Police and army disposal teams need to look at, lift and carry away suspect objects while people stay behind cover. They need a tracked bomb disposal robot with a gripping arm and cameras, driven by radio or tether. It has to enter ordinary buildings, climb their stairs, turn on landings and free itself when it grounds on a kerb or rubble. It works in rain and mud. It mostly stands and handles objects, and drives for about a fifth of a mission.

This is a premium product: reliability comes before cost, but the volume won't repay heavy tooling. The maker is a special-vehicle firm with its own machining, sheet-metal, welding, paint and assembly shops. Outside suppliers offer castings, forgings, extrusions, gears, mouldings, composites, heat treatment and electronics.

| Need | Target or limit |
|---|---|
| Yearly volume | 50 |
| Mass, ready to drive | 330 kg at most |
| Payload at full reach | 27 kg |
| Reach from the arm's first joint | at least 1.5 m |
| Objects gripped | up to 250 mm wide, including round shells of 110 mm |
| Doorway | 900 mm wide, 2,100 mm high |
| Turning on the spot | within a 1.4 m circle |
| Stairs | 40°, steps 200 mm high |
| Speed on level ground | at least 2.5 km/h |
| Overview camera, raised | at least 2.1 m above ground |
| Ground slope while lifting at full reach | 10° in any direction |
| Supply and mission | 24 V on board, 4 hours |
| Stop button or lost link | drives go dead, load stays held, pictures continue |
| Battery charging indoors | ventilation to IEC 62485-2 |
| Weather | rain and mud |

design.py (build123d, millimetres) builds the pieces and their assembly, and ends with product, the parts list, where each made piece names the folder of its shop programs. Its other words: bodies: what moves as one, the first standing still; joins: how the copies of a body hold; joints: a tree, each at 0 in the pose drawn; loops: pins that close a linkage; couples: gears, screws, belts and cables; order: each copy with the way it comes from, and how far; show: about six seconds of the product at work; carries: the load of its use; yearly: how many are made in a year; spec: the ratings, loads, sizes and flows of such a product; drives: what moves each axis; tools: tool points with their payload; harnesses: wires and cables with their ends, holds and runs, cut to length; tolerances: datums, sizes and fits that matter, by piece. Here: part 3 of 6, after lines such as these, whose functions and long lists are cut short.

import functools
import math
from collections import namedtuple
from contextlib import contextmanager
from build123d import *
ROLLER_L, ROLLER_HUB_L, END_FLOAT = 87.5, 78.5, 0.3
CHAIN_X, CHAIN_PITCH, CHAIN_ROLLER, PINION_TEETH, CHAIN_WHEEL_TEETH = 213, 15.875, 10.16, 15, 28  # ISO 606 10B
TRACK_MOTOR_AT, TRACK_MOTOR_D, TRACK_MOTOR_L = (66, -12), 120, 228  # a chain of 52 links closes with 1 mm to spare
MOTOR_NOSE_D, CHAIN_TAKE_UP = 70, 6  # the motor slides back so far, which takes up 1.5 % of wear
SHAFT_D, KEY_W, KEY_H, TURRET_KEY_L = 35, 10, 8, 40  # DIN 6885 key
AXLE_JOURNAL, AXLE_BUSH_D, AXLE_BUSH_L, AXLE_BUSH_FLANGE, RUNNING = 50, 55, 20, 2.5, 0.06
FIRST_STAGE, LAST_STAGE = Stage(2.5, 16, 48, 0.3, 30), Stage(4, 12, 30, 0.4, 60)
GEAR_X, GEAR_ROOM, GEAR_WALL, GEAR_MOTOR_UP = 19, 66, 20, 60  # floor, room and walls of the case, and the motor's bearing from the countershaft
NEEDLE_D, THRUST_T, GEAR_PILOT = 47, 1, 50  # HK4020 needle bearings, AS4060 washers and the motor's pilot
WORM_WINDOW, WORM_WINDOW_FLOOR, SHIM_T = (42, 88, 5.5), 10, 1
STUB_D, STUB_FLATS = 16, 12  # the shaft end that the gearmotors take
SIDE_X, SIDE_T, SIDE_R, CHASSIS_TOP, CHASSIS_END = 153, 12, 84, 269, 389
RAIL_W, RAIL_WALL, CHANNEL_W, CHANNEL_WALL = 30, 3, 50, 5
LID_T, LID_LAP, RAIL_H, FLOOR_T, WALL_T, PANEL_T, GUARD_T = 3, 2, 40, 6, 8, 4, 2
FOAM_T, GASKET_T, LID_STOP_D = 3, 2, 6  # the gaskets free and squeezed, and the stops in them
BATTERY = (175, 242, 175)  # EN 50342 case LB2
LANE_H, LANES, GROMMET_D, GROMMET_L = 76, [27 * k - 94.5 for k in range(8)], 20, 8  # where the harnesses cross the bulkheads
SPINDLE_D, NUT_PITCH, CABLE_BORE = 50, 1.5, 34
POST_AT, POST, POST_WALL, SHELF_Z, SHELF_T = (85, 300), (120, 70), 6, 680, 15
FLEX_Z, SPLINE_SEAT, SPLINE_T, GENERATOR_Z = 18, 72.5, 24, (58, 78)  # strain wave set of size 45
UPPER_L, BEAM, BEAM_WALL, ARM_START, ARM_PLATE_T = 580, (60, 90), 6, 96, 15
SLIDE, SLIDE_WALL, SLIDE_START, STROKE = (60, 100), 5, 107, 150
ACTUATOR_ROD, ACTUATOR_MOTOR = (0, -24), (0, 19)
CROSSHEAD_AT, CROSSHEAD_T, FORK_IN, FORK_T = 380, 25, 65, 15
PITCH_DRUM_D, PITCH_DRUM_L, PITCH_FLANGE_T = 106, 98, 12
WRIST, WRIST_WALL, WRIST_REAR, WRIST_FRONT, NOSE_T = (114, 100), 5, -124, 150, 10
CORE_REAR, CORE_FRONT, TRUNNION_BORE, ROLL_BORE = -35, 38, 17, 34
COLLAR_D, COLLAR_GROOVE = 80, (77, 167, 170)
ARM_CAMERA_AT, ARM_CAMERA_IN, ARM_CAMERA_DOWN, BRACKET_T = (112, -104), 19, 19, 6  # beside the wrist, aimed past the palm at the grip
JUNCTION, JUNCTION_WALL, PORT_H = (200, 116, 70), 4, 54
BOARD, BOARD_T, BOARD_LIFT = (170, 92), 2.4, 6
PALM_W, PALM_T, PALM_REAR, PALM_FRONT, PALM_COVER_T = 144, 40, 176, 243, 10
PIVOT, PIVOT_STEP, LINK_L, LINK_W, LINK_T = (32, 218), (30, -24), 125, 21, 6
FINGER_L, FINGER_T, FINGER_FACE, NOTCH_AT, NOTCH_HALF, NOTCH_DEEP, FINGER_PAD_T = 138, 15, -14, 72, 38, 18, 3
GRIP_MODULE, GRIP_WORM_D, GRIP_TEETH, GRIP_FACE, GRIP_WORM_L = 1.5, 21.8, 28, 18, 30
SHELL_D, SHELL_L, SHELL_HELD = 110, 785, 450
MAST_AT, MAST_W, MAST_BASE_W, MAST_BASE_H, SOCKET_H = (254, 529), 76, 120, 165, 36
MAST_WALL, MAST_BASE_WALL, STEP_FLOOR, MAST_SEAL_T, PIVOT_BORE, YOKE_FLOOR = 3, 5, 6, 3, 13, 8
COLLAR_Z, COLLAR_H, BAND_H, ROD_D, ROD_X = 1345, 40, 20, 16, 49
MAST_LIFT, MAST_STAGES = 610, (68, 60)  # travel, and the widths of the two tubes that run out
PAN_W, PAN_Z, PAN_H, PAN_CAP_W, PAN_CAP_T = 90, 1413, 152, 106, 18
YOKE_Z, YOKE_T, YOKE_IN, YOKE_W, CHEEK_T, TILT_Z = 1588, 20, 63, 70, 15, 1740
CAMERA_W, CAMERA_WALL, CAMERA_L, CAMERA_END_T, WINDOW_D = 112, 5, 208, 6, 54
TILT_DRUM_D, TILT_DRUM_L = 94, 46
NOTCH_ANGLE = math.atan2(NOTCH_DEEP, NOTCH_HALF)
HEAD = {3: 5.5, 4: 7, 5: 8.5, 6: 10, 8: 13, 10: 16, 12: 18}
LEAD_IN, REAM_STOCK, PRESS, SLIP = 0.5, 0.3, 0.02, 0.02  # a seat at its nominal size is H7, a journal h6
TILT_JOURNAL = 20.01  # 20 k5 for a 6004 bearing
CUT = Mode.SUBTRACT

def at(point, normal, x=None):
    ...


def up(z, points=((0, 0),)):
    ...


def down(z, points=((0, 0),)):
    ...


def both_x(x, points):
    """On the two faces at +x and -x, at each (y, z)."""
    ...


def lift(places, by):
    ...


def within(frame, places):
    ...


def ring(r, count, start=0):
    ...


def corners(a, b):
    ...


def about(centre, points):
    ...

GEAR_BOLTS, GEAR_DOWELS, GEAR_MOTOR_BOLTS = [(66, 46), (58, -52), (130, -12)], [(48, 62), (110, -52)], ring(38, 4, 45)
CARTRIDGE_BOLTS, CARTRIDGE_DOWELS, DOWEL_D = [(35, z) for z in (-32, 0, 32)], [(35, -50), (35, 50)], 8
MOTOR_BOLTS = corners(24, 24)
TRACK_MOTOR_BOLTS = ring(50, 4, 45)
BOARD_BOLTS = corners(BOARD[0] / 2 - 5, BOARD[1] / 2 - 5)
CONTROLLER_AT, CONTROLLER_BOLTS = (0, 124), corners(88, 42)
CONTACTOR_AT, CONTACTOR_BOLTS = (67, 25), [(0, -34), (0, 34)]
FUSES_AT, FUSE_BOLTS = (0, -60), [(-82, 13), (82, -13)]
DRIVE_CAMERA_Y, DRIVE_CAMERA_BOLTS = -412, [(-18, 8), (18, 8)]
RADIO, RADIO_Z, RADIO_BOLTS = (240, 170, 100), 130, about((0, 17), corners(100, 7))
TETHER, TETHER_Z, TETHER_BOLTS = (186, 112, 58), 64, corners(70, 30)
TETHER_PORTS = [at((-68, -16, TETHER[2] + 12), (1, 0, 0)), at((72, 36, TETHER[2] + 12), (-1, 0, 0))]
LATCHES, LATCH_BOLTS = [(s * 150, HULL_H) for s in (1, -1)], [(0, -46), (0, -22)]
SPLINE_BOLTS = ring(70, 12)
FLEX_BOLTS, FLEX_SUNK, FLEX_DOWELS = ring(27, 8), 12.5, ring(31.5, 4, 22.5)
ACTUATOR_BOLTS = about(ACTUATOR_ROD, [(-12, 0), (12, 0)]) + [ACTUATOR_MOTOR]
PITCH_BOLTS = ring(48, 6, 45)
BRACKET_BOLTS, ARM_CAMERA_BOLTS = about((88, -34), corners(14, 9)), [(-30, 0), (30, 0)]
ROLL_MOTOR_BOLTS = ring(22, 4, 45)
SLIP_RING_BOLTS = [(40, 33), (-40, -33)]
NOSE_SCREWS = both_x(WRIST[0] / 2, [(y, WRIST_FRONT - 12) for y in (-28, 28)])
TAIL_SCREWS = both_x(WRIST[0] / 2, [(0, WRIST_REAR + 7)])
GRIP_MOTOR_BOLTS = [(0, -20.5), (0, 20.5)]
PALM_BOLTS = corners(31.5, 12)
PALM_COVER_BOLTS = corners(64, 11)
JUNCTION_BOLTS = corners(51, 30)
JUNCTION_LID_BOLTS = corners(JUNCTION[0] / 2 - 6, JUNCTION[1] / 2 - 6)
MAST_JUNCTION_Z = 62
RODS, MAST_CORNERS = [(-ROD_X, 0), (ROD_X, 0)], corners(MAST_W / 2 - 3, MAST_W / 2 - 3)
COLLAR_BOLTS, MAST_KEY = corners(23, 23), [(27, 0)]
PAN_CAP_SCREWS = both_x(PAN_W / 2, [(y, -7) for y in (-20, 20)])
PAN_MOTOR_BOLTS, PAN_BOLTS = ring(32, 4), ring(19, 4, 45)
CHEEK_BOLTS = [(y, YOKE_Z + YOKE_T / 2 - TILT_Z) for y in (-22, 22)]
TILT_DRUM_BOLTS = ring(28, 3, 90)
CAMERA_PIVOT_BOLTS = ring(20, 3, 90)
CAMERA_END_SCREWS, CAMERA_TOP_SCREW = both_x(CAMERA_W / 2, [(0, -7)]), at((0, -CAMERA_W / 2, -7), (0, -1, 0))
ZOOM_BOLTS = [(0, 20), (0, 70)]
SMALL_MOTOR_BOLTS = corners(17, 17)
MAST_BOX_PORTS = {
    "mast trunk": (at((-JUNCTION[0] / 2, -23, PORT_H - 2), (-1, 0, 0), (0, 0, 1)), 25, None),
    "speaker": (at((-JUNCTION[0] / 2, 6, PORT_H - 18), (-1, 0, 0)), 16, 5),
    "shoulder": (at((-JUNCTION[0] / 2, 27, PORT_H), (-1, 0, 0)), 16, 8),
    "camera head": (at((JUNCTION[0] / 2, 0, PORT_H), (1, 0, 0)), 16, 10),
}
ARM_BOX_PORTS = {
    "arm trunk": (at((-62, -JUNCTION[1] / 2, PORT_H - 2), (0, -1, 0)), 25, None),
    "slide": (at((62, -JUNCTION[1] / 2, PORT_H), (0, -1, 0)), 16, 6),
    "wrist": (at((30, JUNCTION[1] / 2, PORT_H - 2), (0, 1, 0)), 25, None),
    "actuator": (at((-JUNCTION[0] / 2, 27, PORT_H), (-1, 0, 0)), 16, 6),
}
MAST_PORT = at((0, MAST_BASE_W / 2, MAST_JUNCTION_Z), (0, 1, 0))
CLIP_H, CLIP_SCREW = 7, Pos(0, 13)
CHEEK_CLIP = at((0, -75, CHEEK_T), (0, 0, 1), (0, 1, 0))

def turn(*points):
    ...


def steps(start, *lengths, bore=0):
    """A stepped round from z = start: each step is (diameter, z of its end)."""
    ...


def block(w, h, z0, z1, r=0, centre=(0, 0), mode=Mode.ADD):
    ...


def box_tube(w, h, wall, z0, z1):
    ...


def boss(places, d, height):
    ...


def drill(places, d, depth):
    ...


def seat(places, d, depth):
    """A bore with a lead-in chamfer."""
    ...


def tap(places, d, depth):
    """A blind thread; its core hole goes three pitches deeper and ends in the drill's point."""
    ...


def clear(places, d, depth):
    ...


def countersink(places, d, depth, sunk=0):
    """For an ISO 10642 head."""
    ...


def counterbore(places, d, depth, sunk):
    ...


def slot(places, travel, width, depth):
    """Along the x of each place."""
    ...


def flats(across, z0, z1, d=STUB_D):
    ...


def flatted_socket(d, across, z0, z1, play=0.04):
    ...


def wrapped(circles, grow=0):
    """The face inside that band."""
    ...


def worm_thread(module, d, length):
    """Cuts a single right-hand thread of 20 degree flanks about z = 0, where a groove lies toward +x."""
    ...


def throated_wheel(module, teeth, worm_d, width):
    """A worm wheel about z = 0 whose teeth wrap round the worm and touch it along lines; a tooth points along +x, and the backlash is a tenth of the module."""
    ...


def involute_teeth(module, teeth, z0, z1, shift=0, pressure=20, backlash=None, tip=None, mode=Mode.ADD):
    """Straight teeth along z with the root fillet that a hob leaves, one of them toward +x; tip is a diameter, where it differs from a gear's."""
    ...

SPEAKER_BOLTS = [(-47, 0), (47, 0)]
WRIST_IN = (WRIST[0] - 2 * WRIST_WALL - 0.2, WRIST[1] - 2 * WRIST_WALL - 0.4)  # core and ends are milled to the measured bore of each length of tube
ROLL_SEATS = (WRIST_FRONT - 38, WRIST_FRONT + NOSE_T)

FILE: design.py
def make_wrist_nose():
    with BuildPart() as p:
        block(*WRIST, WRIST_FRONT, ROLL_SEATS[1], r=2)
        block(*WRIST_IN, ROLL_SEATS[0], WRIST_FRONT, r=3)
        drill(up(ROLL_SEATS[1]), 66, 60)
        seat(up(ROLL_SEATS[1]), 72 - PRESS, 14)  # 6910 bearings
        seat(down(ROLL_SEATS[0]), 72 - PRESS, 12)
        tap(lift(NOSE_SCREWS, WRIST_IN[0] / 2 - WRIST[0] / 2), 5, 13)
        tap(down(ROLL_SEATS[0], SLIP_RING_BOLTS), 4, 10)
    return p.part


def make_wrist_tail():
    with BuildPart() as p:
        block(*WRIST, WRIST_REAR - 4, WRIST_REAR, r=2)
        block(*WRIST_IN, WRIST_REAR, WRIST_REAR + 14, r=3)
        block(64, WRIST_IN[1] - 10, WRIST_REAR, WRIST_REAR + 14, r=11, mode=CUT)
        tap(lift(TAIL_SCREWS, WRIST_IN[0] / 2 - WRIST[0] / 2), 5, 13)
    return p.part


GRIP_MOTOR_Z, SPINDLE_WINDOW = PALM_REAR - 8, 57
ROLL_THREAD = (ROLL_SEATS[0] - 13, ROLL_SEATS[0] + 4)


def make_roll_spindle():
    """Hollow for the grip motor; an M50 x 1.5 thread lies behind the bearings."""
    groove, start, end = COLLAR_GROOVE
    with BuildPart() as p:
        steps(10, (STUB_D, 42), (46, ROLL_THREAD[0]), (SPINDLE_D, ROLL_SEATS[1] - 2), (54, ROLL_SEATS[1] + 1), (COLLAR_D, start), (groove, end), (COLLAR_D, PALM_REAR))
        drill(up(PALM_REAR), ROLL_BORE, PALM_REAR - 48)
        seat(up(PALM_REAR), 49, PALM_REAR - GRIP_MOTOR_Z)
        flats(STUB_FLATS, 10, CORE_FRONT - 5)
        tap(up(GRIP_MOTOR_Z, GRIP_MOTOR_BOLTS), 3, 7)
        countersink(down(ROLL_SEATS[1] + 1, PALM_BOLTS), 5, 15)
        drill([at((23, 0, SPINDLE_WINDOW), (1, 0, 0))], 13, 12)  # for the motor's leads
    return p.part


# ---------------------------------------------------------------- gripper; the pivots run along z

OUTER_PIVOT = about(PIVOT, [PIVOT_STEP])[0]
PALM_FLOOR = 2 * PIVOT[1] - PALM_FRONT
GRIP_PIN_D, GRIP_PIN_FLATS, DRIVE_EYE_D, LINK_PIN_D, PALM_BUSH_D = 15, 11, 28, 8, 12
PALM_WALL, GRIP_HUB_Z, GRIP_JOURNAL_D, GRIP_BUSH_D, GRIP_BUSH_L = 6.5, 13.3, 20, 22, 6
LINK_Z = PALM_T / 2 + END_FLOAT
QUARTER_TOOTH = 90 / GRIP_TEETH
LINK_PLAY = 0.6  # between head and clip of a pin; the stack with its two stock plates scatters by 0.4
PIN_GRIP = 2 * (LINK_Z + LINK_T) + LINK_PLAY


def make_palm():
    with BuildPart() as p:
        block(PALM_W, PALM_FRONT - PALM_REAR, -PALM_T / 2, PALM_T / 2, centre=(0, (PALM_FRONT + PALM_REAR) / 2))
        with BuildSketch(Plane.XZ.offset(-PALM_FRONT)):  # room of the worm gear, over 1 mm clear of the wheels' rims
            RectangleRounded(113.5, PALM_T - 2 * PALM_WALL, 6.5)
        extrude(amount=PALM_FRONT - PALM_FLOOR, mode=CUT)
        drill(up(PALM_T / 2, [(s * PIVOT[0], PIVOT[1]) for s in (1, -1)]), GRIP_BUSH_D, PALM_T)
        drill(up(PALM_T / 2, [(s * OUTER_PIVOT[0], OUTER_PIVOT[1]) for s in (1, -1)]), LINK_PIN_D, PALM_T)
        drill([at((0, PALM_REAR, 0), (0, -1, 0))], PALM_BUSH_D, PALM_FLOOR - PALM_REAR)
        tap([at((x, PALM_REAR, z), (0, -1, 0)) for x, z in PALM_BOLTS], 5, 11.5)
        tap([at((x, PALM_FRONT, z), (0, 1, 0)) for x, z in PALM_COVER_BOLTS], 5, 13)
    return p.part


def make_palm_cover():
    with BuildPart() as p:
        block(PALM_W, PALM_T, 0, PALM_COVER_T)
        drill(up(PALM_COVER_T), PALM_BUSH_D, PALM_COVER_T)
        countersink(up(PALM_COVER_T, PALM_COVER_BOLTS), 5, PALM_COVER_T)
    return p.part


JOURNAL_D, JOURNALS = 9.96, [(GRIP_MOTOR_Z - 8 - PIVOT[1], PIVOT[1] - PALM_FRONT + 1.05), (PALM_FRONT - PIVOT[1] - 1.05, PALM_FRONT - PIVOT[1] + 9)]


def make_grip_worm():
    (end, _), (shoulder, tip) = JOURNALS
    with BuildPart() as p:
        steps(end, (JOURNAL_D, -shoulder), (17.5, -GRIP_WORM_L / 2), (GRIP_WORM_D + 2 * GRIP_MODULE, GRIP_WORM_L / 2), (17.5, shoulder), (JOURNAL_D, tip))
        worm_thread(GRIP_MODULE, GRIP_WORM_D, GRIP_WORM_L)
        flats(7, end, end + 13, 10)
    return p.part


def pin_hole(z0, z1, play, angle=0):
    """For the grip pin; its two flats face along that angle."""
    with BuildSketch(Plane.XY.rotated((0, 0, angle)).offset(z0)) as outline:
        Circle(GRIP_PIN_D / 2 + play)
        Rectangle(GRIP_PIN_FLATS + 2 * play, 2 * GRIP_PIN_D, mode=Mode.INTERSECT)
    extrude(outline.sketch, z1 - z0, mode=CUT)


def make_grip_wheel():
    with BuildPart() as p:
        throated_wheel(GRIP_MODULE, GRIP_TEETH, GRIP_WORM_D, GRIP_FACE)  # 380 MPa on the flanks at full grip and 560 with the payload on one jaw, where the bronze allows 660
        steps(-GRIP_HUB_Z, (26, GRIP_HUB_Z))
        pin_hole(-GRIP_HUB_Z, GRIP_HUB_Z, 0, -QUARTER_TOOTH)  # so the same wheel, turned over, meshes on the worm's other side
    return p.part


def clip_pin(d, groove, clip_t):
    """A headed pin with a DIN 6799 groove."""
    turn((0, -4), (d / 2 + 3, -4), (d / 2 + 3, 0), (d / 2 - 0.025, 0), (d / 2 - 0.025, PIN_GRIP), (groove / 2, PIN_GRIP), (groove / 2, PIN_GRIP + clip_t + 0.1),
         (d / 2 - 0.025, PIN_GRIP + clip_t + 0.1), (d / 2 - 0.025, PIN_GRIP + 4), (0, PIN_GRIP + 4))


def make_grip_pin():
    with BuildPart() as p:
        clip_pin(GRIP_PIN_D, 10, 1.2)
        flats(GRIP_PIN_FLATS, -4, PIN_GRIP + 4, GRIP_PIN_D + 6)
    return p.part


def make_grip_journal():
    """Turns with the flatted pin and gives it a round face in the palm's bush: 12 MPa with the payload on one jaw"""
    with BuildPart() as p:
        steps(GRIP_HUB_Z, (GRIP_JOURNAL_D - 2 * SLIP, LINK_Z))
        pin_hole(GRIP_HUB_Z, LINK_Z, 0)
    return p.part


def make_link_pin():
    with BuildPart() as p:
        clip_pin(LINK_PIN_D, 7, 0.9)
    return p.part


def link_blank(eye=LINK_W):
    extrude(wrapped([(0, 0, eye / 2), (LINK_L, 0, LINK_W / 2)]), LINK_T)
    drill(up(LINK_T, [(LINK_L, 0)]), LINK_PIN_D, LINK_T)


def make_drive_link():
    with BuildPart() as p:
        link_blank(DRIVE_EYE_D)
        pin_hole(0, LINK_T, 0.05)
    return p.part


def make_guide_link():
    with BuildPart() as p:
        link_blank()
        drill(up(LINK_T), LINK_PIN_D, LINK_T)
    return p.part


def jaw_line(out):
    """The gripping face with its vee, moved outward by out."""
    shift = out * math.tan(NOTCH_ANGLE / 2)
    x = FINGER_FACE + out
    return [(x, 16), (x, NOTCH_AT - NOTCH_HALF - shift), (FINGER_FACE + NOTCH_DEEP + out / math.cos(NOTCH_ANGLE), NOTCH_AT), (x, NOTCH_AT + NOTCH_HALF + shift), (x, FINGER_L)]


def make_finger():
    face, back = jaw_line(FINGER_PAD_T), jaw_line(FINGER_PAD_T + FINGER_T)
    heel = [(face[0][0], -6), (PIVOT_STEP[0] - 4, PIVOT_STEP[1] - 12), (PIVOT_STEP[0] + 12, PIVOT_STEP[1] - 9), (PIVOT_STEP[0] + 11, PIVOT_STEP[1] + 6)]
    with BuildPart() as p:
        with BuildSketch() as outline:
            Polygon(*heel, *back[1:], *face[:0:-1], align=None)
            fillet(outline.vertices().filter_by(lambda v: v.Y < FINGER_L - 1), 9)
        extrude(amount=PALM_T / 2, both=True)
        drill(up(PALM_T / 2, [(0, 0), PIVOT_STEP]), LINK_PIN_D, PALM_T)
    return p.part


def make_finger_pad():
    with BuildPart() as p:
        with BuildSketch() as outline:
            Polygon(*jaw_line(FINGER_PAD_T), *jaw_line(0)[::-1], align=None)
            fillet(outline.vertices().filter_by(lambda v: 20 < v.Y < FINGER_L - 1), 9)
        extrude(amount=PALM_T / 2 - 1, both=True)
    return p.part


def make_shell():
    """The inert shell in the jaws."""
    r = SHELL_D / 2
    with BuildPart() as p:
        with BuildSketch(Plane.XZ):
            with BuildLine():
                Polyline((14, SHELL_L), (0, SHELL_L), (0, 0), (r - 5, 0), (r, 6), (r, 14), (r - 4, 16), (r - 4, 22), (r + 1, 24), (r + 1, 30), (r - 3, 32), (r + 1, 38), (r + 1, 92), (r, 94),
                         (r, 498), (r + 1, 500), (r + 1, 556), (r, 558), (r, 580))
                RadiusArc((r, 580), (14, SHELL_L), -540)
            make_face()
        revolve(axis=Axis.Z)
    return p.part


# ---------------------------------------------------------------- mast and camera head

MAST_BASE_SIDE = at((-MAST_BASE_W / 2, 0, MAST_JUNCTION_Z), (-1, 0, 0), (0, 1, 0))
SOCKET_Z = SHELF_Z + SHELF_T + MAST_BASE_H
MAST_Z = SOCKET_Z - 60
SOCKET_KNOB = at((24, MAST_BASE_W / 2, 22), (0, 1, 0))
COLLAR_KNOB, COLLAR_KEY = (at((-MAST_BASE_W / 2, 0, z), (-1, 0, 0)) for z in (30, 16))
PAN_SPIGOT, PAN_KEYWAY = 49.9, 21  # its diameter, and the floor of the keyway from the axis
BAND_SCREWS = both_x(MAST_BASE_W / 2, [(0, BAND_H / 2)])
MAST_L = COLLAR_Z - MAST_Z


def make_mast_base():
    with BuildPart() as p:
        box_tube(MAST_BASE_W, MAST_BASE_W, MAST_BASE_WALL, 0, MAST_BASE_H)
        drill(within(MAST_BASE_SIDE, up(0, JUNCTION_BOLTS)), 4, MAST_BASE_WALL)
        drill([MAST_PORT], 16, MAST_BASE_WALL)
    return p.part


def mast_seat(z0, z1):
    block(MAST_W + 0.4, MAST_W + 0.4, z0, z1, mode=CUT)
    drill(up(z1, MAST_CORNERS), 11, z1 - z0)  # corner reliefs


def make_mast_step():
    """Takes the mast's foot inside the base. A hole in each corner drains it, below the plug and out through the shelf"""
    w = MAST_BASE_W - 2 * MAST_BASE_WALL - 0.1  # the welder dresses it to its tube
    with BuildPart() as p:
        block(w, w, -STEP_FLOOR, 10, r=3)
        mast_seat(0, 10)
        drill(up(0, MAST_CORNERS), 9.5, STEP_FLOOR)
        drill(up(0), 25, STEP_FLOOR)
        seat(up(0, MAST_KEY), DOWEL_D, STEP_FLOOR)
    return p.part


def make_mast_socket():
    with BuildPart() as p:
        block(MAST_BASE_W + 6, MAST_BASE_W, 0, SOCKET_H, r=4)
        mast_seat(0, SOCKET_H)
        drill(up(SOCKET_H, RODS), ROD_D + 0.5, 15)
        drill([SOCKET_KNOB], 8, 24)
    return p.part


def make_mast_seal():
    """Glued on the socket, it covers the corner reliefs and grips the column and both stays"""
    with BuildPart() as p:
        block(MAST_BASE_W + 5, MAST_W + 20, 0, MAST_SEAL_T, r=4)
        block(MAST_W - 0.4, MAST_W - 0.4, 0, MAST_SEAL_T, r=2.8, mode=CUT)
        drill(up(MAST_SEAL_T, RODS), ROD_D - 0.4, MAST_SEAL_T)
    return p.part


def make_mast_band():
    """Joins the two stays to the head of the column's outer tube."""
    with BuildPart() as p:
        block(MAST_BASE_W, MAST_W + 12, 0, BAND_H, r=20)
        mast_seat(0, BAND_H)
        drill(BAND_SCREWS, 8, 24)
    return p.part


BAND_Z = COLLAR_Z - BAND_H - 1
ROD_L = BAND_Z - SOCKET_Z - SOCKET_H + 12


def make_mast_rod():
    with BuildPart() as p:
        boss(up(0), ROD_D, ROD_L)
        drill(up(ROD_L), ROD_D - 2 * MAST_WALL, ROD_L)
    return p.part


def make_mast_collar():
    with BuildPart() as p:
        block(MAST_BASE_W, MAST_W + 12, 0, COLLAR_H, r=20)
        drill(up(COLLAR_H), 36, COLLAR_H)
        seat(up(COLLAR_H), 50, COLLAR_H - 5)
        drill([COLLAR_KNOB, COLLAR_KEY], 8, 37)
        counterbore(up(COLLAR_H, COLLAR_BOLTS), 5, COLLAR_H, 10)
    return p.part


def pan_foot_body():
    neck = PAN_Z - COLLAR_Z - COLLAR_H
    with BuildPart() as p:
        block(PAN_W, PAN_W, -8, 0, r=1)
        boss(down(0), 62, neck)
        boss(down(0), PAN_SPIGOT, neck + 32)
        drill(down(-neck - 32), 25, 9)
        drill(down(-neck - 32), 23.5, 30)
        drill(up(0), 34, 12)
        drill(up(0), GROMMET_D, neck + 32)
    return p.part


def make_pan_foot():
    body = pan_foot_body()
    with BuildPart() as p:
        add(body)
        slot([at((-PAN_KEYWAY - 5, 0, body.bounding_box().min.Z), (-1, 0, 0), (0, 0, 1))], 50, 8.2, 5)  # for the collar's key and the knob's tip
    return p.part


def make_pan_housing():
    with BuildPart() as p:
        box_tube(PAN_W, PAN_W, MAST_WALL, -PAN_H, 0)
        clear(PAN_CAP_SCREWS, 4, MAST_WALL)
    return p.part


def make_pan_cap():
    with BuildPart() as p:
        block(PAN_CAP_W, PAN_CAP_W, 0, PAN_CAP_T, r=3)
        block(PAN_W - 6.2, PAN_W - 6.4, -14, 0, r=3)
        seat(down(-14), 52, PAN_CAP_T + 14)
        counterbore(up(PAN_CAP_T, PAN_MOTOR_BOLTS), 4, PAN_CAP_T + 14, 9)
        tap(lift(PAN_CAP_SCREWS, -3.1), 4, 9)
    return p.part


def make_yoke_base():
    with BuildPart() as p:
        block(2 * YOKE_IN, YOKE_W, 0, YOKE_T)
        block(2 * YOKE_IN, 13, YOKE_FLOOR, YOKE_T, mode=CUT)  # wire channel
        drill(up(YOKE_T), 26, YOKE_T - YOKE_FLOOR)
        drill(up(YOKE_T), GROMMET_D, YOKE_T)
        counterbore(up(YOKE_T, PAN_BOLTS), 4, YOKE_T, 7)
        tap(both_x(YOKE_IN, [(y, YOKE_T / 2) for y, z in CHEEK_BOLTS]), 6, 13)
    return p.part


def make_yoke_cheek():
    """The tilt axis is z; z = 0 is the face toward the camera."""
    with BuildPart() as p:
        with BuildSketch():
            Circle(YOKE_W / 2)
            Rectangle(YOKE_W, TILT_Z - YOKE_Z, align=(Align.CENTER, Align.MAX))
        extrude(amount=CHEEK_T)
        drill(up(CHEEK_T), 36, CHEEK_T)
        seat(down(0), 42 - PRESS, 12)  # 6004 bearing
        countersink(up(CHEEK_T, CHEEK_BOLTS), 6, CHEEK_T)
        countersink(down(0, TILT_DRUM_BOLTS), 4, CHEEK_T)
        drill(up(CHEEK_T, [(0, YOKE_Z + YOKE_T - 6 - TILT_Z)]), 7, CHEEK_T)  # for the wires
        drill([CHEEK_CLIP * CLIP_SCREW], 4, CHEEK_T)
    return p.part


def make_tilt_drum():
    with BuildPart() as p:
        turn((16, -2.5), (17.95, -2.5), (17.95, 0), (TILT_DRUM_D / 2, 0), (TILT_DRUM_D / 2, TILT_DRUM_L - 2), (TILT_DRUM_D / 2 - 2, TILT_DRUM_L), (16, TILT_DRUM_L))
        tap(down(0, TILT_DRUM_BOLTS), 4, 12)
        tap(up(TILT_DRUM_L, SMALL_MOTOR_BOLTS), 4, 11)
    return p.part


CAMERA_SIDES = [at((s * CAMERA_W / 2, 0, 0), (s, 0, 0), (0, 0, -s)) for s in (1, -1)]
PIVOT_SHOULDER = YOKE_IN - CAMERA_W / 2


def make_tilt_shaft():
    motor = PIVOT_SHOULDER + CHEEK_T + TILT_DRUM_L
    with BuildPart() as p:
        steps(-4, (19.9, 0), (52, PIVOT_SHOULDER - 2), (26, PIVOT_SHOULDER - SHIM_T), (TILT_JOURNAL, PIVOT_SHOULDER + 12), (STUB_D, motor + 18))
        flats(STUB_FLATS, motor - 3, motor + 18)
        countersink(up(PIVOT_SHOULDER - 2, CAMERA_PIVOT_BOLTS), 4, PIVOT_SHOULDER - 2)
    return p.part


def make_tilt_pivot():
    with BuildPart() as p:
        steps(-4, (19.9, 0), (52, PIVOT_SHOULDER - 2), (26, PIVOT_SHOULDER - SHIM_T), (TILT_JOURNAL, PIVOT_SHOULDER + 12), bore=PIVOT_BORE)
        countersink(up(PIVOT_SHOULDER - 2, CAMERA_PIVOT_BOLTS), 4, PIVOT_SHOULDER - 2)
    return p.part


CAMERA_ENDS = up(CAMERA_L / 2) + down(-CAMERA_L / 2)


def make_camera_box():
    with BuildPart() as p:
        box_tube(CAMERA_W, CAMERA_W, CAMERA_WALL, -CAMERA_L / 2, CAMERA_L / 2)
        drill(CAMERA_SIDES, 20, CAMERA_WALL)
        for side in CAMERA_SIDES:
            drill(within(side, up(0, CAMERA_PIVOT_BOLTS)), 4, CAMERA_WALL)
        for end in CAMERA_ENDS:
            countersink(within(end, CAMERA_END_SCREWS), 4, CAMERA_WALL)
        clear([CAMERA_ENDS[1] * CAMERA_TOP_SCREW], 4, CAMERA_WALL)
        countersink([at((x, -CAMERA_W / 2, z), (0, -1, 0)) for x, z in ZOOM_BOLTS], 4, CAMERA_WALL)
    return p.part


def camera_end():
    inner = CAMERA_W - 2 * CAMERA_WALL
    block(CAMERA_W, CAMERA_W, 0, CAMERA_END_T, r=2)
    block(inner - 0.2, inner - 0.4, -13, 0, r=3)
    block(inner - 28, inner - 10, -13, 0, r=11, mode=CUT)
    tap(lift(CAMERA_END_SCREWS, -CAMERA_WALL - 0.1), 4, 9)

def make_camera_front():
    with BuildPart() as p:
        camera_end()
        drill(up(CAMERA_END_T), WINDOW_D, CAMERA_END_T)
        drill(down(0), WINDOW_D + 12, 3)
    return p.part


def make_camera_back():
    with BuildPart() as p:
        camera_end()
        drill([CAMERA_TOP_SCREW], 4, 2 * CAMERA_WALL)
    return p.part


# ---------------------------------------------------------------- boxes and boards


def junction_walls(floor, top):
    length, w = JUNCTION[:2]
    block(length, w, 0, top, r=6)
    block(length - 2 * JUNCTION_WALL, w - 2 * JUNCTION_WALL, floor, top, r=18, mode=CUT)


def junction_box(ports):
    h = JUNCTION[2]
    with BuildPart() as p:
        junction_walls(JUNCTION_WALL, h - GASKET_T)
        boss(up(h - GASKET_T, JUNCTION_LID_BOLTS), LID_STOP_D, GASKET_T)
        tap(up(h, JUNCTION_LID_BOLTS), 4, 10)
        drill(up(JUNCTION_WALL, BOARD_BOLTS), 3, JUNCTION_WALL)
        clear(up(JUNCTION_WALL, JUNCTION_BOLTS), 4, JUNCTION_WALL)
        for place, thread, bore in ports.values():
            drill([place], thread, JUNCTION_WALL)
    return p.part


def make_mast_box():
    return junction_box(MAST_BOX_PORTS)


def make_arm_box():
    return junction_box(ARM_BOX_PORTS)


def make_junction_gasket():
    with BuildPart() as p:
        junction_walls(0, FOAM_T)
        drill(up(FOAM_T, JUNCTION_LID_BOLTS), LID_STOP_D, FOAM_T)
    return p.part


def make_junction_lid():
    with BuildPart() as p:
        block(*JUNCTION[:2], 0, LID_T, r=6)
        clear(up(LID_T, JUNCTION_LID_BOLTS), 4, LID_T)
    return p.part


def bare_board():
    with BuildPart() as p:
        block(*BOARD, 0, BOARD_T, r=4)
        drill(up(BOARD_T, BOARD_BOLTS), 3.2, BOARD_T)
    return p.part


def make_driver_board():
    return bare_board()


def make_mast_driver_board():
    return bare_board()


def make_arm_driver_board():
    return bare_board()


def make_control_board():
    return bare_board()


# ---------------------------------------------------------------- bought units; a gearmotor's mounting face is z = 0, its body toward +z

# Angle gearmotors: gear case width and depth, motor diameter, reach of the motor from the output axis, its offset
# The motors have rare-earth magnets, and give 1.7 N m a litre of can
LARGE_MOTOR, ELBOW_MOTOR, TURRET_MOTOR = (78, 70, 68, 212, 14), (78, 70, 62, 172, 45), (62, 62, 62, 164, -10)
MEDIUM_MOTOR, SMALL_MOTOR = (62, 51, 52, 140, -10), (48, 42, 42, 150, 10)


def output_room(start, d, length):
    """The room in which a gearmotor's output turns, held by its collar."""
    drill(down(start), d + 0.1, length)
    drill(down(start + length - 3.05), d + 4.1, 3.1)


def angle_gearmotor(sizes, bolts, screw, square_cap=False):
    """Gear case, motor, and the cap over brake and position sensor; the motor points along +x."""
    w, depth, d, reach, aside = sizes
    axis = at((0, aside, depth / 2 + 0.5), (1, 0, 0))
    with BuildPart() as p:
        block(w, w, 0, depth, r=7)
        boss(up(depth), w * 0.55, 4)
        boss(down(0), 31.94, 2)
        boss(lift([axis], 8 - w / 2), d - 10, w)
        boss(lift([axis], w / 2 + 7), d - 2, reach - w / 2 - 7)
        with BuildSketch(Plane.YZ.offset(reach - 26)):
            with Locations((aside, depth / 2 + 0.5)):
                RectangleRounded(d, d, 10) if square_cap else Circle(d / 2)
        extrude(amount=26)
        output_room(-2, 24, 28)
        clear(up(depth, bolts), screw, depth)
    return p.part


def motor_lead(sizes):
    return at((sizes[3], sizes[4], sizes[1] / 2 + 0.5), (1, 0, 0))


def make_shoulder_motor():
    return angle_gearmotor(LARGE_MOTOR, MOTOR_BOLTS, 6)


def make_elbow_motor():
    return angle_gearmotor(ELBOW_MOTOR, MOTOR_BOLTS, 6)


def make_turret_motor():
    return angle_gearmotor(TURRET_MOTOR, MOTOR_BOLTS, 6)


def make_pitch_motor():
    return angle_gearmotor(MEDIUM_MOTOR, MOTOR_BOLTS, 6, square_cap=True)


def make_tilt_motor():
    return angle_gearmotor(SMALL_MOTOR, SMALL_MOTOR_BOLTS, 4, square_cap=True)


def make_motor_output():
    """The hollow output of each of these gearmotors."""
    with BuildPart() as p:
        steps(0, (24, 25), (28, 28))
        flatted_socket(STUB_D, STUB_FLATS, 0, 24)
    return p.part


FLIPPER_MOTOR_L, ROLL_MOTOR_L, GRIP_MOTOR_L, PAN_MOTOR_L = 235, 118, 100, 90


def make_flipper_motor():
    """Three planetary stages, a four-pole motor, and the cap over brake and position sensor."""
    with BuildPart() as p:
        steps(-18, (GEAR_PILOT - RUNNING, 0), (90, 110), (100, 200), (80, FLIPPER_MOTOR_L))
        output_room(-18, 32, 40)
        drill(down(0, GEAR_MOTOR_BOLTS), 8, 18)
    return p.part


def make_flipper_motor_pinion():
    module, teeth, _, shift, face = FIRST_STAGE
    with BuildPart() as p:
        steps(-GEAR_WALL, (32, 19), (36, 22))
        involute_teeth(module, teeth, -GEAR_WALL - face - 2, -GEAR_WALL, shift)
    return p.part


def make_roll_motor():
    with BuildPart() as p:
        steps(-2, (31.94, 0), (56, 62), (44, ROLL_MOTOR_L))
        output_room(-2, 24, 28)
        drill(down(0, ROLL_MOTOR_BOLTS), 5, 12)
    return p.part


def make_grip_motor():
    with BuildPart() as p:
        steps(-3, (48.9, 0), (32, GRIP_MOTOR_L))
        output_room(-3, 16, 16)
        clear(down(-3, GRIP_MOTOR_BOLTS), 3, 3)
    return p.part


def make_grip_motor_output():
    with BuildPart() as p:
        steps(-3, (16, 10), (20, 13))
        flatted_socket(10, 7, -3, 9)
    return p.part


def make_track_motor():
    with BuildPart() as p:
        steps(-SIDE_T - 20, (MOTOR_NOSE_D - RUNNING, 0), (TRACK_MOTOR_D, 85), (TRACK_MOTOR_D - 8, 190), (TRACK_MOTOR_D - 20, TRACK_MOTOR_L))
        drill(down(-SIDE_T - 20), 35.1, 40)
        drill(down(0, TRACK_MOTOR_BOLTS), 8, 18)
    return p.part


def make_track_motor_shaft():
    end = SIDE_X - CHAIN_X - 4
    with BuildPart() as p:
        steps(end, (25, end + 30), (35, 8))
        block(15.5, 8, end + 2, end + 28, centre=(7.75, 0))  # its key
        drill(down(end), 8, 18)
    return p.part


def make_pan_motor():
    with BuildPart() as p:
        steps(0, (74, PAN_MOTOR_L), bore=24)
        drill(down(0, PAN_MOTOR_BOLTS), 4, 10)
    return p.part


PAN_OUTPUT_L = YOKE_Z - PAN_Z - PAN_H + 14


def make_pan_motor_output():
    with BuildPart() as p:
        steps(-PAN_OUTPUT_L, (50, 0), bore=24)
        drill(down(-PAN_OUTPUT_L, PAN_BOLTS), 4, 10)
    return p.part


ACTUATOR_L = CROSSHEAD_AT - ARM_START - 10


def make_actuator():
    """The motor with its brake lies beside the screw's tube, on their common gear case."""
    with BuildPart() as p:
        block(46, 86, 0, 32, r=12)
        boss(up(0, [ACTUATOR_ROD]), 36, ACTUATOR_L - 12)
        boss(up(32, [ACTUATOR_MOTOR]), 45, 140)
        drill(up(ACTUATOR_L - 12, [ACTUATOR_ROD]), 22.1, STROKE + 38)
        drill(down(0, ACTUATOR_BOLTS), 6, 13)
    return p.part


def make_actuator_rod():
    with BuildPart() as p:
        steps(ACTUATOR_L - STROKE - 50, (22, ACTUATOR_L))
        drill(up(ACTUATOR_L), 10, 20)
    return p.part


DOCK_D, DOCK_L = 20, 18


def make_mast_column():
    """The outer tube of the lifting column; its motor and the coiled cord between its two sockets lie inside."""
    with BuildPart() as p:
        block(MAST_W, MAST_W, 0, MAST_L - 1, r=3)
        block(MAST_STAGES[0] + 0.1, MAST_STAGES[0] + 0.1, 30, MAST_L, mode=CUT)
        drill(down(0), 32, 4)
        seat(down(4), DOCK_D + 0.2, DOCK_L - 4)
        drill(down(0, MAST_KEY), DOWEL_D + 0.6, 20)
    return p.part


def make_mast_column_middle():
    with BuildPart() as p:
        block(MAST_STAGES[0], MAST_STAGES[0], 30, MAST_L - 1, r=2)
        block(MAST_STAGES[1] + 0.1, MAST_STAGES[1] + 0.1, 36, MAST_L, mode=CUT)
    return p.part


def make_mast_column_inner():
    with BuildPart() as p:
        block(MAST_STAGES[1], MAST_STAGES[1], 36, MAST_L, r=2)
        seat(up(MAST_L), DOCK_D + 0.2, 10)
        drill(up(MAST_L, COLLAR_BOLTS), 5, 13)
    return p.part


def make_docking_plug():
    """Mates with a socket of the column as the mast or the camera head is seated; z = 0 is the face that it is screwed into."""
    with BuildPart() as p:
        steps(-6, (25, 0), (30, 2.5), (DOCK_D, DOCK_L))
    return p.part


def make_circular_spline():
    with BuildPart() as p:
        steps(SPLINE_SEAT - SPLINE_T, (154.96, SPLINE_SEAT), (124, SPLINE_SEAT + 4), bore=117)
        clear(up(SPLINE_SEAT, SPLINE_BOLTS), 8, SPLINE_T)
    return p.part


def make_flexspline():
    cup = [(18, 0), (36, 0), (36, 2), (58.4, 2), (58.4, 58.5), (57, 58.5), (57, 3.4), (36, 3.4), (36, 12), (18, 12)]
    with BuildPart() as p:
        turn(*about((0, FLEX_Z), cup))
        drill(up(FLEX_Z + 12, FLEX_BOLTS), 12, 12)  # its threaded clamp ring as one with the boss
        drill(up(FLEX_Z + 12, FLEX_DOWELS), 6, 12)
    return p.part


def make_wave_generator():
    with BuildPart() as p:
        steps(GENERATOR_Z[0], (113.8, GENERATOR_Z[1] - 2), (36, GENERATOR_Z[1]))
        flatted_socket(STUB_D, STUB_FLATS, *GENERATOR_Z)
    return p.part


def make_pitch_reducer():
    with BuildPart() as p:
        steps(0, (PITCH_DRUM_D, PITCH_FLANGE_T), (84.94, 78))
        drill(down(0), 60.1, 30)
        drill(up(78), 20.1, 48)
        clear(up(PITCH_FLANGE_T, PITCH_BOLTS), 5, PITCH_FLANGE_T)
    return p.part


def make_pitch_reducer_output():
    with BuildPart() as p:
        steps(0.5, (60, 30))
        flatted_socket(25, 19, 0, 24)
    return p.part


def make_pitch_reducer_input():
    motor = PITCH_FLANGE_T + PITCH_DRUM_L
    with BuildPart() as p:
        steps(30.5, (20, 84), (STUB_D, motor + 20))
        flats(STUB_FLATS, motor - 3, motor + 20)
    return p.part


SLIP_RING_Z = (68, 96)


def make_slip_ring():
    with BuildPart() as p:
        steps(SLIP_RING_Z[0], (82, SLIP_RING_Z[1]), bore=62.2)
        boss(up(SLIP_RING_Z[1] - 4, SLIP_RING_BOLTS), 9, ROLL_SEATS[0] - SLIP_RING_Z[1] + 4)
        boss(up(SLIP_RING_Z[1] - 4, [(x * 0.87, y * 0.87) for x, y in SLIP_RING_BOLTS]), 12, 4)
        clear(up(ROLL_SEATS[0], SLIP_RING_BOLTS), 4, 30)
    return p.part


def make_slip_ring_rotor():
    with BuildPart() as p:
        steps(SLIP_RING_Z[0] - 2, (62, SLIP_RING_Z[1] + 3), bore=46.05)
    return p.part


TERMINALS = [(25 - BATTERY[0] / 2, s * (BATTERY[1] / 2 - 25)) for s in (-1, 1)]  # plus, minus


def make_battery():
    with BuildPart() as p:
        block(*BATTERY[:2], 0, BATTERY[2], r=6)
        for terminal in TERMINALS:
            block(52, 52, BATTERY[2] - 22, BATTERY[2], centre=terminal, mode=CUT)
        boss(up(BATTERY[2] - 22, TERMINALS), 16, 3)
        boss(up(BATTERY[2] - 19, TERMINALS), 6, 10)
    return p.part


def make_battery_pad():
    with BuildPart() as p:
        block(100, 50, -6, 0)  # the lid squeezes it by a third
    return p.part


CONTROLLER_STUDS = [(x, 26) for x in (-70, -42, -14, 14, 42, 70)]


def make_track_controller():
    with BuildPart() as p:
        block(190, 100, 0, 5, r=4)
        block(164, 96, 5, 24, r=4)
        boss(up(24, CONTROLLER_STUDS), 14, 10)
        boss(up(34, CONTROLLER_STUDS), 6, 14)
        clear(up(5, CONTROLLER_BOLTS), 4, 5)
    return p.part


CONTACTOR_STUDS = [(0, -14), (0, 14)]


def make_contactor():
    with BuildPart() as p:
        block(30, 80, 0, 5, r=8)
        steps(0, (54, 52))
        boss(up(52, CONTACTOR_STUDS), 14, 6)
        boss(up(58, CONTACTOR_STUDS), 6, 14)
        clear(up(5, CONTACTOR_BOLTS), 4, 5)
    return p.part


FUSE_STUDS = {"battery": (-14, -27), "main": (-10, 2), "switched": (40, 28), "hull": (-36, 28), "minus": (-62, 28)}
FUSE_SOCKETS = {"mast": ((64, -12), "XT60"), "arm": ((-45, -8), "XT60"), "logic": ((-10, 30), "JST VH 2"), "charge": ((12, 30), "XT30")}


def make_fuse_block():
    with BuildPart() as p:
        block(176, 44, 0, 5, r=6)
        block(150, 80, 0, 22, r=4)
        boss(up(22, FUSE_STUDS.values()), 14, 6)
        boss(up(28, FUSE_STUDS.values()), 6, 12)
        clear(up(5, FUSE_BOLTS), 4, 5)
    return p.part


ISOLATOR_STUDS, ISOLATOR_BACK = [(0, 14), (0, -14)], -WALL_T - 28


def make_main_switch():
    """Battery isolator with a key that comes out; z = 0 is the bulkhead's outer face."""
    with BuildPart() as p:
        steps(ISOLATOR_BACK + 4, (46, -WALL_T), (22, 12), (14, 20))
        block(6, 20, 20, 42, r=2)
        boss(down(ISOLATOR_BACK + 4, ISOLATOR_STUDS), 14, 4)
        boss(down(ISOLATOR_BACK, ISOLATOR_STUDS), 6, 12)
    return p.part


AERIALS = [at((x, RADIO[1], 45), (0, 1, 0)) for x in (-95, 15, 100)]


def make_radio():
    """Data and video radio in its case; z = 0 lies on the hull, y = 0 is its underside."""
    w, h, depth = RADIO
    lid_screws = [(x, s * (h / 2 - 8)) for x in range(-80, 81, 40) for s in (1, -1)] + [(s * (w / 2 - 8), y) for s in (1, -1) for y in range(-60, 61, 40)]
    lid_screws += about((0, -10), corners(w / 2 - 22, 14))
    with BuildPart() as p:
        block(w, h, 0, depth, r=4, centre=(0, h / 2))
        block(w + 4, h + 4, depth, depth + 3, r=5, centre=(0, h / 2))
        boss(up(depth + 3, about((0, h / 2), lid_screws)), 8, 2.5)
        drill(down(0, RADIO_BOLTS), 6, 12)
        drill(AERIALS, 12, 12)
    return p.part


def make_tether_unit():
    w, h, depth = TETHER
    with BuildPart() as p:
        block(w, h, 0, depth, r=4)
        block(112, h - 10, depth, depth + 3, r=4, centre=(-32, 0))
        boss(lift(TETHER_PORTS, -18), 11, 18)  # its two angled glands
        boss(up(depth, [tuple(port.position)[:2] for port in lift(TETHER_PORTS, -12)]), 14, 19)
        drill(down(0, TETHER_BOLTS), 6, 12)
    return p.part


def make_video_aerial():
    with BuildPart() as p:
        turn((0, -10), (6, -10), (6, 0), (11, 0), (11, 30), (9, 34), (9, 510), (4, 660), (0, 660))
    return p.part


def make_data_aerial():
    with BuildPart() as p:
        turn((0, -10), (6, -10), (6, 0), (9, 0), (9, 40), (5, 50), (5, 90), (2, 100), (2, 550), (0, 550))
    return p.part


def make_audio_aerial():
    with BuildPart() as p:
        turn((0, -10), (6, -10), (6, 0), (13, 0), (13, 90), (7, 96), (7, 140), (1.5, 160), (1.5, 420), (0, 420))
    return p.part


def panel_body():
    """Threaded bush and contact block of a 22 mm panel unit; z = 0 is the panel's outer face."""
    steps(-WALL_T - 30, (20, -WALL_T - 9), (22, 0), (30, 4))


def make_stop_button():
    with BuildPart() as p:
        panel_body()
        turn((0, 4), (11, 4), (11, 16), (20, 16), (20, 24), (14, 29), (0, 30))
    return p.part


def make_key_switch():
    with BuildPart() as p:
        panel_body()
        boss(up(4), 22, 10)
        block(2.5, 22, 14, 36)
    return p.part


def make_pendant_socket():
    with BuildPart() as p:
        panel_body()
        steps(4, (24, 20), bore=18)
    return p.part


def make_charge_socket():
    """With its cap screwed on."""
    with BuildPart() as p:
        panel_body()
        steps(4, (24, 9), (28, 22))
        drill(up(22, ring(15, 12)), 3, 13)
    return p.part


def make_lid_latch():
    """Draw latch; z = 0 lies on the wall, y = 0 is the wall's top, and the hook lies on the lid."""
    top = GASKET_T + LID_T
    with BuildPart() as p:
        block(22, 38, 0, 2, r=2, centre=(0, -33))
        for side in (1, -1):
            block(3, 34, 2, 11, centre=(side * 8.5, -33))
        block(20, 10, 8, 11, centre=(0, -34))
        block(20, 18 + top, 6, 9, centre=(0, top / 2 - 8))
        block(20, 2, -8, 9, centre=(0, top + 1))
        clear(up(2, LATCH_BOLTS), 4, 2)
    return p.part


def make_rail_cap():
    with BuildPart() as p:
        block(RAIL_W, RAIL_H - 0.4, 0, 4, r=1)
        block(RAIL_W - 2 * RAIL_WALL + 2 * PRESS, RAIL_H - 2 * RAIL_WALL + 2 * PRESS, -12, 0, r=2)
    return p.part


def make_drive_camera():
    """It hangs under the floor at z = 0 and looks along -y."""
    lens = at((0, -20, -27), (0, -1, 0))
    with BuildPart() as p:
        block(56, 40, -54, 0, r=3)
        block(66, 46, -6, 0, r=2)
        boss([lens], 52, 8)
        drill(lift([lens], 8), 12, 3)
        boss(within(lens, up(0, corners(22, 22))), 5, 1.5)
        drill(up(0, DRIVE_CAMERA_BOLTS), 5, 10)
    return p.part


ARM_CAMERA_HEAD = Pos(0, 0, 30) * Rot(-ARM_CAMERA_DOWN, 0, 0) * Pos(0, -9, 22)


def make_arm_camera():
    """Camera with a ring lamp, locked on the toothed knuckle of its foot; it looks along +y and down."""
    lens = ARM_CAMERA_HEAD * at((0, 31, 0), (0, 1, 0))
    with BuildPart() as p:
        block(74, 22, 0, 4, r=3)
        block(24, 18, 4, 34)
        with BuildSketch(Plane(ARM_CAMERA_HEAD)):
            RectangleRounded(46, 62, 3)
        extrude(amount=23, both=True)
        boss([lens], 42, 10)
        drill(lift([lens], 10), 20, 4)
        clear(up(4, ARM_CAMERA_BOLTS), 4, 4)
    return p.part


def make_zoom_camera():
    floor = CAMERA_WALL - CAMERA_W / 2
    with BuildPart() as p:
        block(56, 60, -10, 80, r=4)
        block(30, -floor, 8, 82, centre=(0, floor / 2))
        steps(80, (52, CAMERA_L / 2 - 2))
        drill(up(CAMERA_L / 2 - 2), 40, 3)
        drill([at((x, floor, z), (0, -1, 0)) for x, z in ZOOM_BOLTS], 4, 10)
    return p.part


def make_window():
    with BuildPart() as p:
        boss(up(0), WINDOW_D + 10, 3)
    return p.part


def make_speaker():
    with BuildPart() as p:
        block(106, 24, 0, 4, r=4)
        block(82, 90, 0, 40, r=5)
        for k in range(-4, 5):
            block(74, 5, 36, 40, centre=(0, 9 * k), mode=CUT)
        clear(up(4, SPEAKER_BOLTS), 4, 4)
    return p.part


KNOB_REACH = 45


def make_knob():
    """Star knob with an M8 stud; z = 0 is the stud's tip."""
    with BuildPart() as p:
        steps(0, (8, KNOB_REACH), (18, KNOB_REACH + 10), (44, KNOB_REACH + 24))
        drill(up(KNOB_REACH + 24, ring(26, 7)), 14, 14)
    return p.part


def make_gland(thread, bore):
    """Cable gland with its dome nut drawn up; z = 0 is the wall's outer face."""
    top = thread + 3
    with BuildPart() as p:
        turn((bore / 2 + 1.5, -6), (thread / 2, -6), (thread / 2, top - 3), (bore / 2 + 2, top), (bore / 2, top), (bore / 2, 4))
        with BuildSketch(Plane.XY, Plane.XY.offset(top - 11)):
            RegularPolygon(0.6 * thread, 6, major_radius=False)
        extrude(amount=6)
        drill(up(top), bore, top)
    return p.part


COUPLINGS = {25: (23, 48)}  # by the thread in the wall: coupling thread, and where the cable leaves the plug


def make_socket(thread):
    """Round panel socket; z = 0 is the wall's outer face."""
    with BuildPart() as p:
        steps(-6, (thread, 0), (COUPLINGS[thread][0], 14))
        with BuildSketch():
            RegularPolygon(0.6 * thread, 6, major_radius=False)
        extrude(amount=4)
    return p.part


def make_plug(thread):
    coupling, end = COUPLINGS[thread]
    with BuildPart() as p:
        steps(6, (coupling + 5, 22), (coupling + 2, end))
        drill(down(6), coupling, 8)
        drill(up(22, ring(coupling / 2 + 3, 12)), 2, 16)
    return p.part


def make_blanking_plug():
    with BuildPart() as p:
        boss(down(0), 16, 4)
        with BuildSketch():
            RegularPolygon(9.5, 6, major_radius=False)
        extrude(amount=4)
    return p.part


def make_cable_clip(bore):
    """Cushioned P-clip; the cable runs along x."""
    reach = CLIP_SCREW.position.Y + 6
    with BuildPart() as p:
        block(12, reach, 0, 2, centre=(0, reach / 2))
        boss([at((-6, 0, CLIP_H), (1, 0, 0))], 2 * CLIP_H - 0.4, 12)
        drill([at((6, 0, CLIP_H), (1, 0, 0))], bore, 12)
        clear(lift([CLIP_SCREW], 2), 4, 2)
    return p.part


def make_grommet(hole, bore):
    return make_bush(bore, hole, GROMMET_L, hole + 4, 2)


def make_tie_mount():
    with BuildPart() as p:
        block(25, 25, 0, 2, r=2)
        block(10, 10, 2, 6)
        block(6, 10, 2, 4, mode=CUT)
    return p.part


# ---------------------------------------------------------------- standard parts


def make_screw(kind, d, length):
    with BuildPart() as p:
        shank = [(0, -length), (d / 2 - 0.5, -length), (d / 2, 0.5 - length)]
        if kind == "Cap":
            top, head = d, [(d / 2, 0), (HEAD[d] / 2, 0), (HEAD[d] / 2, 0.9 * d), (HEAD[d] / 2 - 0.1 * d, d)]
        elif kind == "Button":
            top, r = 0.55 * d, (0.95 if d < 6 else 0.875) * d
            head = [(d / 2, 0), (r, 0), (r, 0.1 * d), (0.8 * r, 0.35 * d), (0.42 * d, top)]
        else:
            top, head = 0, [(d / 2, 0)] if kind == "Set" else [(d / 2, -0.62 * d), (1.12 * d, 0)]
        with BuildSketch(Plane.XZ):
            Polygon(*shank, *head, (0, top), align=None)
        revolve(axis=Axis.Z)
        with BuildSketch(Plane.XY.offset(top)):
            RegularPolygon({"Cap": 0.4, "Set": 0.25}.get(kind, 0.31) * d, 6, major_radius=False)
        extrude(amount=-0.4 * d, mode=CUT)
    return p.part


def make_hex_screw(d, length):
    with BuildPart() as p:
        steps(-length, (d, 1))
        with BuildSketch():
            RegularPolygon(HEAD[d] / 2, 6, major_radius=False)
        extrude(amount=0.66 * d)
    return p.part


def raceway(bore, outside, cone):
    """Its radius at both faces; cone: how much wider a taper roller bearing's is at each."""
    return [bore / 2 + 0.16 * (outside - bore) + wider for wider in cone]


def make_inner_ring(bore, outside, width, cone=(0, 0)):
    low, high = raceway(bore, outside, cone)
    with BuildPart() as p:
        turn((bore / 2, 0), (low, 0), (high, width), (bore / 2, width))
    return p.part


def make_outer_ring(bore, outside, width, cone=(0, 0)):
    """With the rolling elements and their seals, which lie back from the faces."""
    (low, high), lip = raceway(bore, outside, cone), (outside - 0.25 * (outside - bore)) / 2
    race = lambda z: (low + (high - low) * z / width + 0.03, z)
    with BuildPart() as p:
        turn(race(0.5), (lip, 0.5), (lip, 0), (outside / 2, 0), (outside / 2, width), (lip, width), (lip, width - 0.5), race(width - 0.5))
    return p.part


def make_ring(bore, outside, width):
    """A lip seal, washer or spacer."""
    with BuildPart() as p:
        boss(up(0), outside, width)
        drill(up(width), bore, width)
    return p.part


def make_bush(bore, outside, length, flange_d, flange_t):
    with BuildPart() as p:
        boss(down(0), outside + 2 * PRESS, length)
        boss(up(0), flange_d, flange_t)
        drill(up(flange_t), bore, length + flange_t)
    return p.part


def make_lock_nut():
    with BuildPart() as p:
        steps(0, (61, 3), (70, 11), bore=50)
        with PolarLocations(35, 4):
            Box(5, 6, 30, mode=CUT)
    return p.part


def make_key(length):
    with BuildPart() as p:
        with BuildSketch():
            SlotOverall(length - 0.2, KEY_W - 0.02)
        extrude(amount=KEY_H)
    return p.part


def make_dowel(d, length):
    with BuildPart() as p:
        steps(0, (d, length))
    return p.part


def make_spring_pin(d, length):
    """ISO 8752, as it sits; its slit closes further where the holes of two pieces are a tenth out of line"""
    with BuildPart() as p:
        steps(0, (d, length), bore=0.6 * d)
        block(d, d / 8, 0, length, centre=(d / 2, 0), mode=CUT)
    return p.part


def make_circlip(groove, outside, thickness):
    with BuildPart() as p:
        boss(up(0), outside, thickness)
        drill(up(thickness), groove, thickness)
        block(outside, 0.84 * groove, 0, thickness, centre=(outside / 2, 0), mode=CUT)
    return p.part


# ---------------------------------------------------------------- assembly: where each copy goes, on which body, and in what order

# Every screw is set in medium threadlocker, and gears and slide are greased
# Chassis lid, deck, hatches, vent hoods, box ends, axle carriers, torque rods, track motors, drum caps, camera ends, radio and tether unit are bedded on non-setting sealant, which is no piece or join

PLACES, BODIES, ORDER, JOINS, JOINTS, COUPLES, LOOPS, DRIVES, HOLDS, PLUGS = {}, {"hull": []}, [[]], [], [], [], [], [], {}, {}
X, Y, Z = Vector(1, 0, 0), Vector(0, 1, 0), Vector(0, 0, 1)


def point(frame, x=0, y=0, z=0):
    return [round(v, 3) for v in (frame * Pos(x, y, z)).position]


def heading(frame, way=Z):
    return [round(v, 6) for v in (frame * Pos(way)).position - frame.position]


def copy(piece, body, place):
    PLACES.setdefault(piece, []).append(place)
    name = f"{piece}-{len(PLACES[piece])}"
    BODIES.setdefault(body, []).append(name)
    return name


def fit(piece, body, place, way=Z, travel=40, **joins):
    """One copy, which comes from its own side way; joins: kind=copy or copies."""
    name = copy(piece, body, place)
    ORDER[-1].append({"put": [name], "from": heading(place, way), "travel": travel} if way else {"put": [name], "in_place": "wound"})  # a chain is led round open and then linked; an endless belt is rolled on with its idler off
    for kind, others in joins.items():
        JOINS.extend([name, other, kind] for other in ([others] if isinstance(others, str) else others))
    return name


def unit(place, *parts, way=Z, travel=40):
    """The parts of one bought unit, each (piece, body, place within the unit)."""
    names = [copy(piece, body, place * own) for piece, body, own in parts]
    ORDER[-1].append({"put": names, "from": heading(place, way), "travel": travel})
    return names


def screws(kind, d, length, body, frame, places, beyond=4):
    ways = {}
    for place in within(frame, places):
        ways.setdefault(tuple(heading(place)), []).append(copy(f"{kind} screw M{d}x{length}", body, place))
    ORDER[-1].extend({"put": names, "from": list(way), "travel": length + beyond} for way, names in ways.items())


def bearing(size, place, outer_body, inner_body, housing=None, shaft=None, way=Z, travel=40):
    """Pressed into the housing or on to the shaft that is named."""
    outer, inner = unit(place, (f"Bearing {size} outer", outer_body, HERE), (f"Bearing {size} inner", inner_body, HERE), way=way, travel=travel)
    JOINS.extend([a, b, "press"] for a, b in ((outer, housing), (inner, shaft)) if b)
